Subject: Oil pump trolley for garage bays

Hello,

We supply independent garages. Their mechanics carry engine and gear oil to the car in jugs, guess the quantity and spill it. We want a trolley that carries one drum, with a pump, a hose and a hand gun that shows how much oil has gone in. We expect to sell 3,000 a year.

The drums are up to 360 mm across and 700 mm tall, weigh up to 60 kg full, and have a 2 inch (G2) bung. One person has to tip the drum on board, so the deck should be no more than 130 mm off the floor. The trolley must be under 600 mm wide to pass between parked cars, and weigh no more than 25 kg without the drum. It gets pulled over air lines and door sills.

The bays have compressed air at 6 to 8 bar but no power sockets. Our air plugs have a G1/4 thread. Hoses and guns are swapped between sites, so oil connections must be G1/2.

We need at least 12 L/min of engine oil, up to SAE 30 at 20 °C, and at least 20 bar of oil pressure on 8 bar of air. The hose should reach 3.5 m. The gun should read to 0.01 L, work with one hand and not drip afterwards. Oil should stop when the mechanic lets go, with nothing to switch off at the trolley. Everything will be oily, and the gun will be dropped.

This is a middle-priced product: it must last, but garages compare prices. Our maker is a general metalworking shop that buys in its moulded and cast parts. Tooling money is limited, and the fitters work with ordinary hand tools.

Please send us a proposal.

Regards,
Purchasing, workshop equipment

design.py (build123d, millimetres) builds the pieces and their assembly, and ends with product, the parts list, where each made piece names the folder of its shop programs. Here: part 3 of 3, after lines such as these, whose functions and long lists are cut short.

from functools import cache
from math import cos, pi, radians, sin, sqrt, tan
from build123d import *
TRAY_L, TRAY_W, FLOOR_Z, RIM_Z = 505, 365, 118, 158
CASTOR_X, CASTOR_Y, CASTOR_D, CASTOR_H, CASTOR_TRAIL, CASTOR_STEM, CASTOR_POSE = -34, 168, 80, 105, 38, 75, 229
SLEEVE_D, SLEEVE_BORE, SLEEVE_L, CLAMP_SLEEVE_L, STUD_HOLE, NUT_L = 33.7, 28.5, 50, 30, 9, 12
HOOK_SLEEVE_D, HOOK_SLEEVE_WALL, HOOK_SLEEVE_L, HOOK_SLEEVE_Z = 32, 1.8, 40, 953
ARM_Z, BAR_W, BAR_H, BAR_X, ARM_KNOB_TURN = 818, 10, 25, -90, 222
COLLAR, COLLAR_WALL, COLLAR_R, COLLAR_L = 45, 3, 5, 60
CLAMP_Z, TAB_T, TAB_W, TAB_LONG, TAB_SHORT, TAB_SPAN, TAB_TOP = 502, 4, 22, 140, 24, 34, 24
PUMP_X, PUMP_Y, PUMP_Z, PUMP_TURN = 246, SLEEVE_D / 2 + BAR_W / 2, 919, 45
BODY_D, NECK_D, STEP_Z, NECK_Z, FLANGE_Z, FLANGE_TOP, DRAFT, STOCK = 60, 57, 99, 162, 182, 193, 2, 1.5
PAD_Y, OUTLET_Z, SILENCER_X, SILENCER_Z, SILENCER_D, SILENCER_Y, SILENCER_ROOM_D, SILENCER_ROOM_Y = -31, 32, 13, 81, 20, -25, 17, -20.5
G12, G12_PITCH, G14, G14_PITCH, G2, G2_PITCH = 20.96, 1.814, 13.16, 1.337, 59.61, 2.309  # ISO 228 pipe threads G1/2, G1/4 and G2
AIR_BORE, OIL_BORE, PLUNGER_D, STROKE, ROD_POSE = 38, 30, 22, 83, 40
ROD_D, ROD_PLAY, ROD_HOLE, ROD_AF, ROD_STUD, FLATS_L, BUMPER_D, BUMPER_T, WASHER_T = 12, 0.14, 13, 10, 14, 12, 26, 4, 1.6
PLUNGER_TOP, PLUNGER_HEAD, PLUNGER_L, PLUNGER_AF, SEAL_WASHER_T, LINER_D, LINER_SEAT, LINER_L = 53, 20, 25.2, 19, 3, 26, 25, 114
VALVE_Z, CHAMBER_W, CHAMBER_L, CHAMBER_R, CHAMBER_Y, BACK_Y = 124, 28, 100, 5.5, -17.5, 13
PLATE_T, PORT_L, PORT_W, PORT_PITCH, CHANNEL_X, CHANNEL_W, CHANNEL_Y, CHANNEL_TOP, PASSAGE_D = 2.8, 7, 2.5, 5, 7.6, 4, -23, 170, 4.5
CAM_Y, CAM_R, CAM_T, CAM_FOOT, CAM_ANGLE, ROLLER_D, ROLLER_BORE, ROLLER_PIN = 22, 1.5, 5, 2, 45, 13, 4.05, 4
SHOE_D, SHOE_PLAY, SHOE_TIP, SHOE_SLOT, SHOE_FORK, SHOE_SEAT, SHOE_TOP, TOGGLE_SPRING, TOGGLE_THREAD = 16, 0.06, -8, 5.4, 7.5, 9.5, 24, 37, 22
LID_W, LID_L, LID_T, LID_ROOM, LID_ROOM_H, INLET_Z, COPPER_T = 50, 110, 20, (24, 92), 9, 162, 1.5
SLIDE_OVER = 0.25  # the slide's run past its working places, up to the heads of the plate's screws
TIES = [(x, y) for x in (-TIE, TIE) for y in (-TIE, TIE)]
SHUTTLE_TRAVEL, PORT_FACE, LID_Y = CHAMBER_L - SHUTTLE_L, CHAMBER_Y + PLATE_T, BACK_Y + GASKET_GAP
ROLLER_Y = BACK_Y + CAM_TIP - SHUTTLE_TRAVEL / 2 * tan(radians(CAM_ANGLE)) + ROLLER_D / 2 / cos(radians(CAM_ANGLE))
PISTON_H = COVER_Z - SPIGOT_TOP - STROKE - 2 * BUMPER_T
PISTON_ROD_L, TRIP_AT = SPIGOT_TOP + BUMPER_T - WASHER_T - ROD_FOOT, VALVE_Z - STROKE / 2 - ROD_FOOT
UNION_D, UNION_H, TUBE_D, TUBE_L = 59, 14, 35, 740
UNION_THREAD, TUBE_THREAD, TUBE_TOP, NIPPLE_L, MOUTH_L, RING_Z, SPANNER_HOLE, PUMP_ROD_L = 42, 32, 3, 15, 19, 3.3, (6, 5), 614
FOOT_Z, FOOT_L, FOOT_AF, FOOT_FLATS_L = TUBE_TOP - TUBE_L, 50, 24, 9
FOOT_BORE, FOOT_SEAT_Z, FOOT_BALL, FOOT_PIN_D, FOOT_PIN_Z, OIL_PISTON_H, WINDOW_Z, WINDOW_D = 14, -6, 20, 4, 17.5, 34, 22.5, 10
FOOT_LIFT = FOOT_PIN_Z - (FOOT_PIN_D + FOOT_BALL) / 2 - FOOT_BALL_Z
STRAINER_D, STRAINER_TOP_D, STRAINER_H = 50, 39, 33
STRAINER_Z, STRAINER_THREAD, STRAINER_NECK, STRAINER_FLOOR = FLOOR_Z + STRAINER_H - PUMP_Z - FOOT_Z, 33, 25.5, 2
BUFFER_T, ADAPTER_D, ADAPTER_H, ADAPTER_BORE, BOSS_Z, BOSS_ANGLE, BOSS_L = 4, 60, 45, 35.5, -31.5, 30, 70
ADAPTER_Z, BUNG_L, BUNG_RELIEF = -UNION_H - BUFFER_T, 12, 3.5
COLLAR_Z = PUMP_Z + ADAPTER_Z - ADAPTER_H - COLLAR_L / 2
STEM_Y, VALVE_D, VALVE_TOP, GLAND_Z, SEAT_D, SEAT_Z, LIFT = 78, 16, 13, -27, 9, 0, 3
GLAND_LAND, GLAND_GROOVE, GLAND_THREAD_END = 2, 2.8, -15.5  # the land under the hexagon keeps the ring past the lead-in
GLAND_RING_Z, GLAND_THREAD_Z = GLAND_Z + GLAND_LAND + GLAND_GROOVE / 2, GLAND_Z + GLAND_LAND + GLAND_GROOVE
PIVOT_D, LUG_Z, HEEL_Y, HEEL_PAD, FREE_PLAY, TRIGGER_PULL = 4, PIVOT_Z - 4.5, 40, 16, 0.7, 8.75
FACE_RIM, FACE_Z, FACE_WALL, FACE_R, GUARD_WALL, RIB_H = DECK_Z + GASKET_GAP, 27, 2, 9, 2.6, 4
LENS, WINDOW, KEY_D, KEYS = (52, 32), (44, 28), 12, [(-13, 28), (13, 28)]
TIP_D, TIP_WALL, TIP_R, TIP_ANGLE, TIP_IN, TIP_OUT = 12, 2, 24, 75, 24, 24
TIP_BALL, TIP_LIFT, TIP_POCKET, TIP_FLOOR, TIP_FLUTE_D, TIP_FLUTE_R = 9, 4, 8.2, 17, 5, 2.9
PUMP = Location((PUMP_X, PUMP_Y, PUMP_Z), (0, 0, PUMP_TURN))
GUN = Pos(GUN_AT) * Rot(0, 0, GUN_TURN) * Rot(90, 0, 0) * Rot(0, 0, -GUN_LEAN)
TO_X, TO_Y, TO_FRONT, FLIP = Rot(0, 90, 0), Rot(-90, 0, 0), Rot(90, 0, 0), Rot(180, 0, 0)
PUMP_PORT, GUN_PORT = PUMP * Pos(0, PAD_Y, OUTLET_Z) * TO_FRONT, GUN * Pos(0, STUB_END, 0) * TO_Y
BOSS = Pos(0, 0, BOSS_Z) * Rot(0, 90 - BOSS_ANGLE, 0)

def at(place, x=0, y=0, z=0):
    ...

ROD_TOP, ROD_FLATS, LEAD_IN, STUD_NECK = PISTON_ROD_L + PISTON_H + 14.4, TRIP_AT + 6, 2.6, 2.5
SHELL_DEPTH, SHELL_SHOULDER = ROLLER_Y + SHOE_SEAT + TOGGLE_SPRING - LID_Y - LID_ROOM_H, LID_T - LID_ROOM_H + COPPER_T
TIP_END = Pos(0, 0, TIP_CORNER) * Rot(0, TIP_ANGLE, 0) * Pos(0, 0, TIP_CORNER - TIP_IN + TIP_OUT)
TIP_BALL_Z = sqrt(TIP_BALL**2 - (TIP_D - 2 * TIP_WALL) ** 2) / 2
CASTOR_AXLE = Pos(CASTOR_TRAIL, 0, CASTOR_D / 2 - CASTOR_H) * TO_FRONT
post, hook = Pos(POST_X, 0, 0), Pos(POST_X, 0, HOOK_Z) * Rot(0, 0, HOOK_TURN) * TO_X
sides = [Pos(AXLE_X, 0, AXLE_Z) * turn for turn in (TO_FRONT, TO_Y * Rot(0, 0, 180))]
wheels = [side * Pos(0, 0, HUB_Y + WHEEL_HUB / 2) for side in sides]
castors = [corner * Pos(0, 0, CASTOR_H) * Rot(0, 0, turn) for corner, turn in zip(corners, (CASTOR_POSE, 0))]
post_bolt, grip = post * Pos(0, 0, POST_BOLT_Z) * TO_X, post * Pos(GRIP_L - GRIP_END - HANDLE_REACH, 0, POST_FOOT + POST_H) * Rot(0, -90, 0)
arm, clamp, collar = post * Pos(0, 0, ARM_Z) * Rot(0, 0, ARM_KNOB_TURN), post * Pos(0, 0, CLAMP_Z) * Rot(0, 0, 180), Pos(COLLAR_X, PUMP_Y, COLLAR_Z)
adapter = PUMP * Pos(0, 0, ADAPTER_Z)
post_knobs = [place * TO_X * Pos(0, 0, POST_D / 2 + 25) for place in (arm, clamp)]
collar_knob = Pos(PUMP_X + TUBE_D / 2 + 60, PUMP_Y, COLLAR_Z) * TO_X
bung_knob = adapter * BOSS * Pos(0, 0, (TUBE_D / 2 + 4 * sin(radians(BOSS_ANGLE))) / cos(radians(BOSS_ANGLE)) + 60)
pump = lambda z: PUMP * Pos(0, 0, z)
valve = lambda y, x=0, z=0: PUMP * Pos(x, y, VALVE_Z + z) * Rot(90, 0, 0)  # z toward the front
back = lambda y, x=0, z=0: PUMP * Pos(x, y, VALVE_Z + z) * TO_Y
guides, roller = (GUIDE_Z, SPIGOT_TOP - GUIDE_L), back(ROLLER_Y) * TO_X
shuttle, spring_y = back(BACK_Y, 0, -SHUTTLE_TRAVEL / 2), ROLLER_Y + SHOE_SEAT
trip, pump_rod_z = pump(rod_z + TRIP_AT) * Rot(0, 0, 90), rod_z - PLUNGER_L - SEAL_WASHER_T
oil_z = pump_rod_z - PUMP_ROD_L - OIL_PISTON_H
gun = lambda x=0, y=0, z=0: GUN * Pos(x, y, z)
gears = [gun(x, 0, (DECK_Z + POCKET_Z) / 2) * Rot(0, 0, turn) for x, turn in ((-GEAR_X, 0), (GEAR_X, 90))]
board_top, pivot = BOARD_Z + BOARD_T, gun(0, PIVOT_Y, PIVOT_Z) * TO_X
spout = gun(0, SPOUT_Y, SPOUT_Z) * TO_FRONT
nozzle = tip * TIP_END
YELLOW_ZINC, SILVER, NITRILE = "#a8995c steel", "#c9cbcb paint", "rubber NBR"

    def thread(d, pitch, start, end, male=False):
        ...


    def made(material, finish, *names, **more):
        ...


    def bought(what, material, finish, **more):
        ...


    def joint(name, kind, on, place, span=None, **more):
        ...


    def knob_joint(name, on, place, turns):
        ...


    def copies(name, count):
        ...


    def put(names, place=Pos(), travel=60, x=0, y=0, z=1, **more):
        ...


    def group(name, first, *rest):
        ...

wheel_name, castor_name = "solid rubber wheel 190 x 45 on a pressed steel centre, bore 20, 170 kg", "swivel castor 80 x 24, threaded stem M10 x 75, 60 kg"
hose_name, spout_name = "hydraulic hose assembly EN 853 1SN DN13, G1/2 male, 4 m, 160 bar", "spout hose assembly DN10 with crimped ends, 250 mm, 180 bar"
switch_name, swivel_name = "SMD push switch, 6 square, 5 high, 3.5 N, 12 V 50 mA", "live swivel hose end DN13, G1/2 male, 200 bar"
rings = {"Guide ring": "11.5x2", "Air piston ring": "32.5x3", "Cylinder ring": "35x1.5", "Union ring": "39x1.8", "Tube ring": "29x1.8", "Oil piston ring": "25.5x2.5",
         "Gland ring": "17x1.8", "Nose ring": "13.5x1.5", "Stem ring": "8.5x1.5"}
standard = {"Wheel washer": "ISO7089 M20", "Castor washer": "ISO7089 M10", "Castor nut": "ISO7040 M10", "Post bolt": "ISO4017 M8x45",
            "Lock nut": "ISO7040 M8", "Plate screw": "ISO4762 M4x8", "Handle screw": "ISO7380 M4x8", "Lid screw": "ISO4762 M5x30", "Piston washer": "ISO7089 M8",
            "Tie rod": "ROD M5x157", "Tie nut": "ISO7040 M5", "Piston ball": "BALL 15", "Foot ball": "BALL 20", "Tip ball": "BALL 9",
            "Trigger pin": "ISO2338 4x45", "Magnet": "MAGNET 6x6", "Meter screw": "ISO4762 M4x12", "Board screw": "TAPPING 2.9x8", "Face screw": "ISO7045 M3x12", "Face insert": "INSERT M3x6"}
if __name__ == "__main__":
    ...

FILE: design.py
    knobs = {"Post knob": ("8 lobes", 25), "Collar knob": ("8 lobes", 60), "Bung knob": ("6 lobes", 60)}
    sleeve_gap, pump_lift = ARM_Z - CLAMP_Z - (SLEEVE_L + CLAMP_SLEEVE_L) / 2, COLLAR_Z - COLLAR_L / 2 - FLOOR_Z - STRAINER_H
    product = {
        "name": "Mobile pneumatic oil dispensing kit", "yearly": 3000,
        "pieces": {
            **made("mild steel S235", YELLOW_ZINC, "Tray", "Cross bar", "Post stay", "Axle lug", "Axle", "Castor spacer", "Post socket", "Hook sleeve", "Arm sleeve", "Collar", "Clamp sleeve", "Rim tab"),
            **made("structural steel S355", YELLOW_ZINC, "Post", "Hook", "Arm bar"),
            **made(NITRILE, "black rubber", "Grip", "Lid gasket", "Shell gasket", "Bumper", "Buffer ring", "Face gasket", "Key", "Guard"),
            **made("foam", "black foam", "Display pad"),
            **made("aluminium A356", SILVER, "Air body", threads=[thread(UNION_THREAD, 1.5, 5, NIPPLE_L + 1), thread(G12, G12_PITCH, (0, PAD_Y, OUTLET_Z), (0, PAD_Y + 14, OUTLET_Z)),
                                                                 *[thread(5, 0.8, (x, y, FLANGE_TOP), (x, y, FLANGE_Z)) for x, y in TIES]]),
            **made("aluminium A356", SILVER, "Bung adapter", threads=[thread(14, 1.5, at(BOSS, z=BOSS_L), at(BOSS, z=BOSS_L - 16)), thread(G2, G2_PITCH, -ADAPTER_H, BUNG_L - ADAPTER_H, True)]),
            **made("aluminium A356", "black paint", "Gun body", threads=[thread(20, 1.5, (0, STEM_Y, GLAND_THREAD_Z), (0, STEM_Y, GLAND_THREAD_END + 1))]),
            **made("aluminium A380", SILVER, "Top cover"),
            **made("aluminium 6063-T6", SILVER, "Shell"),
            **made("aluminium 6061-T6", "aluminium", "Cylinder", "Air piston", "Meter lid"),
            **made("aluminium 6061-T6", "aluminium", "Valve lid", threads=[thread(TOGGLE_THREAD, 1.5, 0, LID_T - LID_ROOM_H)]),
            **made("stainless steel 304", "stainless steel", "Port plate"),
            **made("brass C360", "brass", "Rod guide", "Plunger sleeve", "Shoe"),
            **made("brass C360", "brass", "Oil piston", threads=[thread(20, 1.5, 0, 11), thread(8, 1.25, OIL_PISTON_H + 2.5, OIL_PISTON_H + 14, True)]),
            **made("brass C360", "brass", "Gland", threads=[thread(20, 1.5, GLAND_THREAD_Z, GLAND_THREAD_END, True)]),
            **made("brass C360", "brass", "Nozzle", threads=[thread(TIP_D, 1, -8, 1)]),
            **made("mild steel S235", YELLOW_ZINC, "Tip tube", threads=[thread(TIP_D, 1, 0, 10, True), thread(TIP_D, 1, at(TIP_END), at(TIP_END, z=-10), True)]),
            **made("mild steel S235", YELLOW_ZINC, "Suction tube", threads=[thread(TUBE_THREAD, 1.5, 5, NIPPLE_L + 1), thread(TUBE_D, 1.5, TUBE_L - 18, TUBE_L - 3, True)]),
            **made("steel C45", "chrome", "Piston rod", threads=[thread(8, 1.25, -ROD_STUD, -STUD_NECK, True), thread(8, 1.25, PISTON_ROD_L + PISTON_H, ROD_TOP, True)]),
            **made("steel C45", "steel", "Pump rod", threads=[thread(8, 1.25, 0, -15), thread(8, 1.25, -PUMP_ROD_L, 15 - PUMP_ROD_L)]),
            **made("free-cutting steel 11SMnPb30", "zinc steel", "Plunger", threads=[thread(8, 1.25, 0, -15), thread(8, 1.25, -PLUNGER_L - SEAL_WASHER_T - ROD_STUD, -PLUNGER_L - STUD_NECK, True)]),
            **made("free-cutting steel 11SMnPb30", "zinc steel", "Trip collar", "Seal washer"),
            **made("tool steel O1", "blackened steel", "Cam"),
            **made("bearing steel 100Cr6", "steel", "Roller"),
            **made("stainless steel 303", "stainless steel", "Stem"),
            **made("free-cutting steel 11SMnPb30", "zinc steel", "Spring shell", threads=[thread(TOGGLE_THREAD, 1.5, 0, SHELL_SHOULDER - 2.5, True)]),
            **made("free-cutting steel 11SMnPb30", "zinc steel", "Piston seat", threads=[thread(20, 1.5, 2.5, 10, True)]),
            **made("free-cutting steel 11SMnPb30", YELLOW_ZINC, "Foot valve", threads=[thread(TUBE_THREAD, 1.5, RING_Z + 1.3, NIPPLE_L, True), thread(STRAINER_THREAD, 1.5, FOOT_FLATS_L - FOOT_L, STRAINER_Z - 2.5, True)]),
            **made("free-cutting steel 11SMnPb30", "chrome", "Tube union", threads=[thread(UNION_THREAD, 1.5, RING_Z + 1.3, NIPPLE_L, True), thread(TUBE_D, 1.5, -UNION_H, TUBE_TOP - 2.5)]),
            **made("free-cutting steel 11SMnPb30", "chrome", "Clamp bush", threads=[thread(14, 1.5, -14, -2.5, True), thread(8, 1.25, -14, 7)]),
            **made("spring steel", "spring steel", "Toggle spring", "Stem spring", "Tip spring"),
            **made("acetal (POM)", "white plastic", "Slide"),
            **made("acetal (POM)", "black plastic", "Oval gear", set=True),
            **made("PA6-GF30", "black plastic", "Shuttle"),
            **made("PP", "#f5a81c plastic", "Strainer", threads=[thread(STRAINER_THREAD, 1.5, STRAINER_NECK, STRAINER_H)]),
            **made("PP", "#f5a81c plastic", "Strainer floor"),
            **made("PP", "#24282c plastic", "Handle"),
            **made("PA6-GF30", "#e0261c plastic", "Trigger", "Face cover"),
            **made("acrylic", "clear", "Lens"),
            **made("FR4", "green", "Board"),
            **{name: {"bought": size} for name, size in standard.items()},
            **{name: {"bought": f"ORING {size}", "material": NITRILE} for name, size in rings.items()},
            **{name: bought(f"star knob 54, {lobes}, M8x{length} stud", "pa6, glass-filled", "black plastic", grams=35) for name, (lobes, length) in knobs.items()},
            **{f"{name} stud": bought(f"star knob 54, {lobes}, M8x{length} stud", "zinc steel", "zinc steel", threads=[thread(8, 1.25, 0, -length, True)]) for name, (lobes, length) in knobs.items()},
            "Wheel centre": bought(wheel_name, "zinc steel", "zinc steel", grams=480), "Wheel tyre": bought(wheel_name, "rubber", "black rubber", grams=820),
            "Castor head": bought(castor_name, "zinc steel", "zinc steel", grams=95, threads=[thread(10, 1.5, 40, CASTOR_STEM, True)]), "Castor fork": bought(castor_name, "zinc steel", "zinc steel", grams=130),
            "Castor wheel": bought(castor_name, "PP", "grey plastic", grams=35), "Castor tyre": bought(castor_name, "rubber", "#34383c rubber", grams=60),
            "Wheel circlip": bought("retaining ring for a 20 mm shaft, 1.2 thick", "spring steel", "blackened spring steel", flexible=True),
            "Bore circlip": bought("retaining ring for a 20 mm bore, 1 thick", "spring steel", "blackened spring steel", flexible=True),
            "Weld nut": bought("high hexagon nut DIN 6330 M8, 12 high, unplated", "mild steel S235", YELLOW_ZINC, threads=[thread(8, 1.25, 0, NUT_L)]),
            "Rod seal": bought("U-cup lip seal 14 x 22 x 5, NBR 90 shore A, 160 bar", NITRILE, "black rubber"),
            "Meter seal": bought("O-ring 55 x 2 NBR, stretched into an oval groove", NITRILE, "black rubber"),
            "Copper ring": bought("flat sealing ring DIN 7603 22 x 27 x 1.5, copper, for M22", "copper", "copper"),
            **{name: bought(f"hardened dowel pin, {d} across and {length} long", "bearing steel 100Cr6", "steel") for name, d, length in (("Foot pin", 4, 28), ("Gear pin", 5, 30), ("Roller pin", 4, 12))},
            "Collar pin": bought("slotted spring pin ISO 8752 3 x 16, heavy duty, 6.32 kN", "spring steel", "blackened spring steel", flexible=True),
            "Silencer": bought("porous sintered bronze silencer disc 20 x 3", "sintered bronze", "#d9975a bronze"),
            "Air coupling": bought("quick coupling plug DN7.2, G1/4 male", "zinc steel", "zinc steel", threads=[thread(G14, G14_PITCH, 0, -8, True)]),
            "Inlet screen": bought("inlet strainer for a G1/2 port, stainless wire mesh 0.15 mm", "stainless steel 304", "stainless steel"),
            "Display": bought("segment LCD glass 5 digits, 14 pins at 2.54, 46 x 32, 3 V", "glass", "#6f8c84 plastic"),
            "Switch body": bought(switch_name, "pa6", "black plastic"), "Switch button": bought(switch_name, "pom", "grey plastic"),
            "Hose": bought(hose_name, "rubber NBR with wire braid", "black rubber", grams=1650, flexible=True),
            "Hose end": bought(hose_name, "zinc steel", YELLOW_ZINC, threads=[thread(G12, G12_PITCH, 0, -12, True)]),
            "Swivel body": bought(swivel_name, "zinc steel", YELLOW_ZINC, threads=[thread(G12, G12_PITCH, 0, -12, True)]), "Swivel tail": bought(swivel_name, "zinc steel", YELLOW_ZINC),
            "Spout hose": bought(spout_name, "rubber NBR with wire braid", "black rubber", grams=70, flexible=True),
            "Spout end": bought(spout_name, "zinc steel", YELLOW_ZINC, threads=[thread(G12, G12_PITCH, 0, -12, True)]),
            "Spout ferrule": bought(spout_name, "zinc steel", YELLOW_ZINC, threads=[thread(TIP_D, 1, 0, 10)]),
            "Cable tie": bought("cable tie 3.6 x 200, nylon, 180 N", "PA6", "white plastic", flexible=True)},
        "bodies": {
            "frame": ["Tray-1"],
            **{f"wheel {k}": [f"Wheel centre-{k}", f"Wheel tyre-{k}"] for k in (1, 2)},
            **{f"swivel {k}": [f"Castor fork-{k}"] for k in (1, 2)},
            **{f"castor {k}": [f"Castor wheel-{k}", f"Castor tyre-{k}"] for k in (1, 2)},
            "arm": ["Arm sleeve-1", "Arm bar-1", "Collar-1", "Weld nut-1", "Weld nut-3"],
            "rim clamp": ["Clamp sleeve-1", "Rim tab-1", "Weld nut-2"],
            "arm knob": ["Post knob-1", "Post knob stud-1"], "clamp knob": ["Post knob-2", "Post knob stud-2"],
            "collar knob": ["Collar knob-1", "Collar knob stud-1"], "bung knob": ["Bung knob-1", "Bung knob stud-1"],
            "pump": ["Air body-1", *copies("Rod guide", 2), *copies("Guide ring", 2), "Plunger sleeve-1", *copies("Bore circlip", 2), *copies("Silencer", 2),
                     "Port plate-1", *copies("Plate screw", 2), "Lid gasket-1", "Valve lid-1", *copies("Lid screw", 8), "Toggle spring-1", "Copper ring-1", "Spring shell-1",
                     "Air coupling-1", "Cylinder ring-1", "Cylinder-1", *copies("Shell gasket", 2), "Shell-1", "Top cover-1", *copies("Tie rod", 4), *copies("Tie nut", 4),
                     "Tube union-1", "Union ring-1", "Tube ring-1", "Suction tube-1", "Foot valve-1", "Foot pin-1", "Strainer-1", "Strainer floor-1", "Buffer ring-1", "Hose end-1"],
            "adapter": ["Bung adapter-1", "Clamp bush-1"],
            "stroke": ["Piston rod-1", "Trip collar-1", "Collar pin-1", "Air piston-1", "Air piston ring-1", *copies("Bumper", 2), *copies("Piston washer", 2), "Lock nut-2",
                       "Plunger-1", "Rod seal-1", "Seal washer-1", "Pump rod-1", "Oil piston-1", "Oil piston ring-1", "Piston seat-1"],
            "shuttle": ["Shuttle-1", "Cam-1"], "slide": ["Slide-1"], "shoe": ["Shoe-1", "Roller pin-1"], "roller": ["Roller-1"],
            "piston ball": ["Piston ball-1"], "foot ball": ["Foot ball-1"], "tip ball": ["Tip ball-1"],
            "gun": ["Gun body-1", "Swivel body-1", "Inlet screen-1", *copies("Gear pin", 2), "Meter seal-1", "Meter lid-1", *copies("Meter screw", 8),
                    "Gland-1", "Gland ring-1", "Nose ring-1", "Stem ring-1", "Stem spring-1", "Trigger pin-1", "Handle-1", "Handle screw-1",
                    "Board-1", *copies("Board screw", 4), *copies("Display pad", 2), "Display-1", *copies("Switch body", 2),
                    "Face gasket-1", *copies("Face insert", 4), "Face cover-1", "Lens-1", *copies("Face screw", 4), "Guard-1",
                    "Spout end-1", "Spout hose-1", "Spout ferrule-1", "Tip tube-1", "Nozzle-1", "Tip spring-1"],
            "trigger": ["Trigger-1"], "stem": ["Stem-1"],
            "gear 1": ["Oval gear-1", "Magnet-1", "Magnet-2"], "gear 2": ["Oval gear-2", "Magnet-3", "Magnet-4"],
            **{f"key {k}": [f"Key-{k}", f"Switch button-{k}"] for k in (1, 2)}},
        # Anaerobic compound seals the plunger's sleeve, and locks and seals the threads of both rods, the plunger, the oil piston and its seat, the union, both ends of the tube,
        # the lid's and plate's screws, the clamp bush, the tip and the pipe ends; they stand here as plain threads
        # Slide, port plate, shuttle, shoe, roller and cylinder are assembled with lithium grease, NLGI 2
        "joins": [
            *[[a, b, "weld"] for a, b in (  # MIG, before plating
                ("Axle lug-1", "Tray-1"), ("Axle lug-2", "Tray-1"), ("Axle-1", "Axle lug-1"), ("Axle-1", "Axle lug-2"),
                ("Cross bar-1", "Tray-1"), ("Post socket-1", "Cross bar-1"), ("Post stay-1", "Post socket-1"), ("Post stay-1", "Tray-1"),
                ("Hook-1", "Hook sleeve-1"), ("Hook sleeve-1", "Post-1"), ("Arm bar-1", "Arm sleeve-1"), ("Collar-1", "Arm bar-1"), ("Weld nut-1", "Arm sleeve-1"),
                ("Weld nut-3", "Collar-1"), ("Rim tab-1", "Clamp sleeve-1"), ("Weld nut-2", "Clamp sleeve-1"))],
            *[[a, b, "press"] for a, b in (
                ("Buffer ring-1", "Suction tube-1"), ("Rod guide-1", "Air body-1"), ("Rod guide-2", "Air body-1"), ("Plunger sleeve-1", "Air body-1"), ("Foot pin-1", "Foot valve-1"),
                ("Collar pin-1", "Piston rod-1"), ("Collar pin-1", "Trip collar-1"), ("Roller pin-1", "Shoe-1"), ("Gear pin-1", "Gun body-1"), ("Gear pin-2", "Gun body-1"), ("Trigger pin-1", "Gun body-1"))],
            *[[a, b, "glue"] for a, b in (("Grip-1", "Post-1"), ("Bumper-1", "Air piston-1"), ("Bumper-2", "Air piston-1"), ("Display pad-1", "Board-1"), ("Display pad-2", "Board-1"), ("Lens-1", "Face cover-1"))],
            *[[name, "Face cover-1", "press"] for name in copies("Face insert", 4)],  # set hot
            *[[f"Oval gear-{k // 2 + 1}", f"Magnet-{k + 1}", "stake"] for k in range(4)],
            ["Shuttle-1", "Cam-1", "overmould"], ["Strainer floor-1", "Strainer-1", "weld"], ["Swivel tail-1", "Hose-1", "crimp"],
            ["Guard-1", "Gun body-1", "snap"], *[[name, "Hose-1", "tie"] for name in copies("Cable tie", 2)],
            *[[name, "Board-1", "solder"] for name in ("Display-1", *copies("Switch body", 2))]],

        "joints": [
            *[joint(f"wheel {k + 1}", "hinge", "frame", Pos(at(wheel)) * TO_Y) for k, wheel in enumerate(wheels)],
            *[joint(f"swivel {k + 1}", "hinge", "frame", castor) for k, castor in enumerate(castors)],
            *[joint(f"castor {k + 1}", "hinge", f"swivel {k + 1}", castor * CASTOR_AXLE) for k, castor in enumerate(castors)],
            joint("arm", "turn-slide", "frame", arm, {"slide": [-sleeve_gap, HOOK_SLEEVE_Z - ARM_Z - SLEEVE_L / 2], "turn": [-10, 60]},
                  after={"collar knob": 360, "pump.slide": sleeve_gap, "arm knob": 360}, holds_by=["Post knob stud-1", "Post-1"]),
            joint("rim clamp", "turn-slide", "frame", clamp, {"slide": [RIM_Z + TAB_LONG - TAB_TOP - CLAMP_Z, sleeve_gap], "turn": [-45, 45]}, after={"clamp knob": 360}, holds_by=["Post knob stud-2", "Post-1"]),
            joint("pump", "turn-slide", "arm", pump(COLLAR_Z - PUMP_Z), {"slide": [0, pump_lift], "turn": [-45, 45]}, after={"collar knob": 360}, holds_by=["Collar knob stud-1", "Suction tube-1"]),
            joint("adapter", "turn-slide", "pump", adapter, {"slide": [-pump_lift, 0], "turn": [-45, 135]},
                  after={"collar knob": 360, "pump.slide": pump_lift, "bung knob": 360}, holds_by=["Bung knob stud-1", "Suction tube-1"]),
            knob_joint("arm knob", "arm", post_knobs[0], 12), knob_joint("clamp knob", "rim clamp", post_knobs[1], 12),
            knob_joint("collar knob", "arm", collar_knob, 21), knob_joint("bung knob", "adapter", bung_knob, 44),
            joint("stroke", "slide", "pump", trip, [-ROD_POSE, STROKE - ROD_POSE], holds_by=["Air piston ring-1", "Cylinder-1"]),
            joint("shuttle", "slide", "pump", pump(VALVE_Z), [0, SHUTTLE_TRAVEL]),
            joint("slide", "slide", "pump", PUMP * Pos(0, PORT_FACE, VALVE_Z), [-SLIDE_OVER, PORT_PITCH + SLIDE_OVER], holds_by="load"),
            joint("shoe", "slide", "pump", back(ROLLER_Y), [0, CAM_Y + ROLLER_D / 2 - ROLLER_Y]), joint("roller", "hinge", "shoe", roller),
            joint("piston ball", "slide", "stroke", pump(oil_z + 15), [0, 7], holds_by="load"),
            joint("foot ball", "slide", "pump", pump(FOOT_Z), [0, FOOT_LIFT], holds_by="load"),
            joint("gun", "hinge", "frame", GUN_PORT, holds_by="hand"),
            joint("tip ball", "slide", "gun", nozzle, [0, TIP_LIFT], holds_by="load"),
            joint("trigger", "hinge", "gun", pivot, [0, TRIGGER_PULL], holds_by="hand"),
            joint("stem", "slide", "gun", gun(0, STEM_Y, SEAT_Z), [0, LIFT]),
            *[joint(f"gear {k + 1}", "hinge", "gun", place, holds_by="load") for k, place in enumerate(gears)],
            *[joint(f"key {k + 1}", "slide", "gun", gun(x, y, FACE_Z) * FLIP, [0, 0.25]) for k, (x, y) in enumerate(KEYS)]],
        "stops": [{"joint": name, "at": end, "between": pair} for name, end, *pair in (
            ("stroke", -ROD_POSE, "Bumper-1", "Air body-1"), ("stroke", STROKE - ROD_POSE, "Bumper-2", "Top cover-1"), ("trigger", 0, "Trigger-1", "Gun body-1"),
            ("stem", 0, "Stem-1", "Gland-1"), ("stem", LIFT, "Stem-1", "Gun body-1"), ("foot ball", 0, "Foot ball-1", "Foot valve-1"), ("foot ball", FOOT_LIFT, "Foot ball-1", "Foot pin-1"),
            ("piston ball", 0, "Piston ball-1", "Piston seat-1"), ("piston ball", 7, "Piston ball-1", "Oil piston-1"),
            ("tip ball", 0, "Tip ball-1", "Tip tube-1"), ("tip ball", TIP_LIFT, "Tip ball-1", "Nozzle-1"),
            ("slide", -SLIDE_OVER, "Slide-1", "Plate screw-1"), ("slide", PORT_PITCH + SLIDE_OVER, "Slide-1", "Plate screw-2"))],

        "followers": [  # the collar pushes the shuttle only until the roller is over the cam's crest; the spring then snaps it and the slide across
            {"joint": "shuttle", "between": ["Shuttle-1", "Trip collar-1"], "pushed": True}, {"joint": "slide", "between": ["Slide-1", "Shuttle-1"], "pushed": True},
            {"joint": "shoe", "between": ["Roller-1", "Cam-1"], "toward": -1},
            {"joint": "stem", "between": ["Stem-1", "Trigger-1"], "toward": -1}, {"joint": "gear 2", "between": ["Oval gear-2", "Oval gear-1"], "pushed": True}],
        "bends": [["Hose-1", name] for name in ("Post knob-1", "Post knob stud-1", "Collar knob-1")],  # the hose hangs loose: it follows the pump and swings out of the knobs' way
        "springs": [
            {"copy": "Toggle spring-1", "from": ["pump", at(back(spring_y + TOGGLE_SPRING))], "to": ["shoe", at(back(spring_y))]},
            {"copy": "Stem spring-1", "from": ["gun", at(GUN, 0, STEM_Y, VALVE_TOP)], "to": ["stem", at(GUN, 0, STEM_Y, SEAT_Z + 2.5)]},
            {"copy": "Tip spring-1", "from": ["gun", at(nozzle, z=TIP_FLOOR)], "to": ["tip ball", at(nozzle, z=TIP_BALL_Z + 3.2)]}],
        "order": [
            {"put": ["Tray-1"]},
            *[put(name, z=-1, travel=70) for name in ("Cross bar-1", "Post socket-1", "Post stay-1")], *[put(f"Axle lug-{k + 1}", side) for k, side in enumerate(sides)], put("Axle-1", sides[0], 540),
            *[put(f"Wheel washer-{k + 1}", side, 90) for k, side in enumerate(sides)],
            *[step for k, side in enumerate(sides) for step in (put([f"Wheel centre-{k + 1}", f"Wheel tyre-{k + 1}"], side, 90), put(f"Wheel circlip-{k + 1}", side, 20))],
            put(copies("Castor spacer", 2), z=-1),
            *[put([f"Castor {part}-{k}" for part in ("head", "fork", "wheel", "tyre")], z=-1, travel=90) for k in (1, 2)],
            put(copies("Castor washer", 2)), put(copies("Castor nut", 2)),
            group("arm", "Arm sleeve-1", put("Arm bar-1", y=1, z=0), put("Collar-1", x=1, z=0), put("Weld nut-1", post_knobs[0]), put("Weld nut-3", collar_knob)),
            group("rim clamp", "Clamp sleeve-1", put("Rim tab-1", x=1, z=0), put("Weld nut-2", post_knobs[1])),
            *[group(f"guide {k}", f"Rod guide-{k}", put(f"Guide ring-{k}", travel=20)) for k in (1, 2)],
            group("shuttle", "Cam-1", put("Shuttle-1", valve(0))),
            group("shoe", "Shoe-1", put("Roller-1", valve(0)), put("Roller pin-1", roller)),
            group("toggle", "Spring shell-1", *[put(name, valve(0)) for name in ("Copper ring-1", "Toggle spring-1", "@shoe")]),
            group("air piston", "Air piston-1", put("Air piston ring-1"), put("Bumper-1", z=-1)),
            group("plunger", "Plunger-1", put("Rod seal-1", z=-1), put("Seal washer-1", z=-1)),
            group("oil piston", "Oil piston-1", put("Oil piston ring-1", z=-1), put("Piston ball-1", z=-1), put("Piston seat-1", z=-1), put("Pump rod-1"), put("@plunger")),
            group("foot", "Foot valve-1", put("Foot ball-1"), put("Foot pin-1", PUMP, x=1, z=0), put("Tube ring-1")),
            group("union", "Tube union-1", put("Union ring-1")),
            group("strainer", "Strainer-1", put("Strainer floor-1", z=-1)),
            group("adapter", "Bung adapter-1", put("Clamp bush-1", bung_knob), put(["Bung knob-1", "Bung knob stud-1"], bung_knob)),
            group("pump", "Air body-1", put("@guide 1", z=-1, travel=90), put("Plunger sleeve-1", z=-1), put(copies("Silencer", 2), valve(0)), put(copies("Bore circlip", 2), valve(0)),
                  *[put(names, back(0)) for names in ("Port plate-1", copies("Plate screw", 2), "Slide-1", "Trip collar-1")],
                  put("Piston rod-1", travel=210), put("Collar pin-1", back(0)), put("@guide 2", travel=110),
                  put("@union", z=-1, travel=80), put("@oil piston", z=-1, travel=80),
                  put("Cylinder ring-1", travel=100), *[put(name) for name in ("Piston washer-1", "@air piston", "Piston washer-2", "Lock nut-2", "Bumper-2")],
                  *[put(names, back(0)) for names in ("@shuttle", "Lid gasket-1", "Valve lid-1", copies("Lid screw", 8), "@toggle", "Air coupling-1")],
                  put("Shell gasket-1", travel=100), put("Cylinder-1", travel=130), put("Shell-1", travel=140), put("Shell gasket-2"), put("Top cover-1"), put(copies("Tie rod", 4), travel=160), put(copies("Tie nut", 4)),
                  put("Suction tube-1", z=-1, travel=700), put("Buffer ring-1", z=-1, travel=730), put("@foot", z=-1), put("@adapter", z=-1, travel=780)),
            group("post", "Post-1", put("Hook sleeve-1", z=-1, travel=940), put("Hook-1", hook), put("@arm", z=-1, travel=800), put("@rim clamp", z=-1, travel=480),
                  *[put([f"Post knob-{k + 1}", f"Post knob stud-{k + 1}"], place, 30) for k, place in enumerate(post_knobs)], put("Grip-1", grip, 130),
                  put("@pump", travel=760), put(["Collar knob-1", "Collar knob stud-1"], collar_knob, 30), put("@strainer", z=-1, travel=25)),
            put("@post", travel=100), put("Post bolt-1", post_bolt), put("Lock nut-1", post_bolt, 20, z=-1),
            *[group(f"gear {k}", f"Oval gear-{k}", put([f"Magnet-{2 * k - 1}", f"Magnet-{2 * k}"], GUN)) for k in (1, 2)],
            group("valve", "Gland-1", put(["Gland ring-1", "Nose ring-1"], GUN), put("Stem ring-1", GUN, z=-1), put("Stem-1", GUN), put("Stem spring-1", GUN)),
            group("board", "Board-1", put(copies("Display pad", 2), GUN), put("Display-1", GUN), *[put([f"Switch body-{k}", f"Switch button-{k}"], GUN) for k in (1, 2)]),
            group("face", "Face cover-1", put("Lens-1", GUN), *[put(names, GUN, z=-1) for names in (copies("Face insert", 4), copies("Key", 2), "@board", copies("Board screw", 4))]),
            group("tip", "Tip tube-1", put("Tip ball-1", nozzle), put("Tip spring-1", nozzle), put("Nozzle-1", nozzle)),
            group("gun", "Gun body-1", put(copies("Gear pin", 2), GUN), put("@gear 1", GUN), put("@gear 2", GUN), put("Meter seal-1", GUN), put("Meter lid-1", GUN),
                  put(copies("Meter screw", 8), GUN), put("@valve", GUN, z=-1), put("Inlet screen-1", GUN_PORT), put(["Swivel body-1", "Swivel tail-1"], GUN_PORT, 20),
                  put("Handle-1", GUN_PORT, 190), put("Handle screw-1", GUN, z=-1), put("Trigger-1", GUN, z=-1), put("Trigger pin-1", pivot),
                  put("Face gasket-1", GUN), put("@face", GUN), put(copies("Face screw", 4), GUN, z=-1), put("Guard-1", GUN),
                  put(["Spout end-1", "Spout hose-1", "Spout ferrule-1"], spout), put("@tip", spout)),
            # The hose has both ends crimped on. It is screwed into the pump, and its swivel into the gun with the handle slid back along it, and then coiled
            put("Hose end-1", PUMP_PORT, 20), {"put": ["Hose-1"], "in_place": "wound"}, put("@gun", GUN_PORT, 80, z=-1),
            {"put": copies("Cable tie", 2), "in_place": "tied"}],
        "rolls": {"along": [-1, 0, 0], "wheels": [["wheel 1", "Wheel tyre-1"], ["wheel 2", "Wheel tyre-2"], ["castor 1", "Castor tyre-1"], ["castor 2", "Castor tyre-2"]]},
        "show": [{"move": {"swivel 1": 360 - CASTOR_POSE}, "seconds": 0.4}, {"move": {"roll": 250}, "seconds": 1},
                 {"move": {"clamp knob": 360}, "seconds": 0.4}, {"move": {"rim clamp.slide": -150}, "seconds": 0.6}, {"move": {"clamp knob": 0}, "seconds": 0.4},
                 {"move": {"trigger": TRIGGER_PULL, "tip ball": TIP_LIFT}, "seconds": 0.4},
                 {"move": {"stroke": STROKE - ROD_POSE, "foot ball": FOOT_LIFT, "gear 1": 90}, "seconds": 0.7, "steady": True},
                 {"move": {"stroke": -ROD_POSE, "foot ball": 0, "piston ball": 7, "gear 1": 270}, "seconds": 1.2, "steady": True},
                 {"move": {"trigger": 0, "tip ball": 0, "piston ball": 0}, "seconds": 0.4}],
        "carries": [{"on": ["Tray-1"], "newtons": 600}],
        "spec": {"grams": 22100, "volts": 3, "mates": [["Valve lid-1", "G1/4"], ["Air body-1", "G1/2"], ["Gun body-1", "G1/2"], ["Bung adapter-1", "G2"]],
                 "work": [{"drive": "trigger", "by": "hand", "out": "stem", "travel": LIFT, "newtons": 160}],
                 "loads": [{"in": "Cylinder-1", "bar": 8}, *[{"in": name, "bar": 50} for name in ("Suction tube-1", "Gun body-1", "Meter lid-1")],  # twice the stall pressure, for the surge when the gun shuts
                           {"on": "Grip-1", "newtons": 190, "way": [-1, 0, 0]}, {"joint": "trigger", "newtons": 200}],
                 "flows": [{"of": "oil", "bar": 25, "in": at(pump(FOOT_Z - FOOT_L + 3)), "out": at(PUMP_PORT, z=-4), "open": {"foot ball": FOOT_LIFT, "piston ball": 7}, "shut": {"foot ball": 0, "piston ball": 7}},
                           {"of": "oil", "bar": 25, "in": at(GUN_PORT, z=-4), "out": at(spout, z=-4), "open": {"trigger": TRIGGER_PULL}, "shut": {"trigger": 0}}]}}
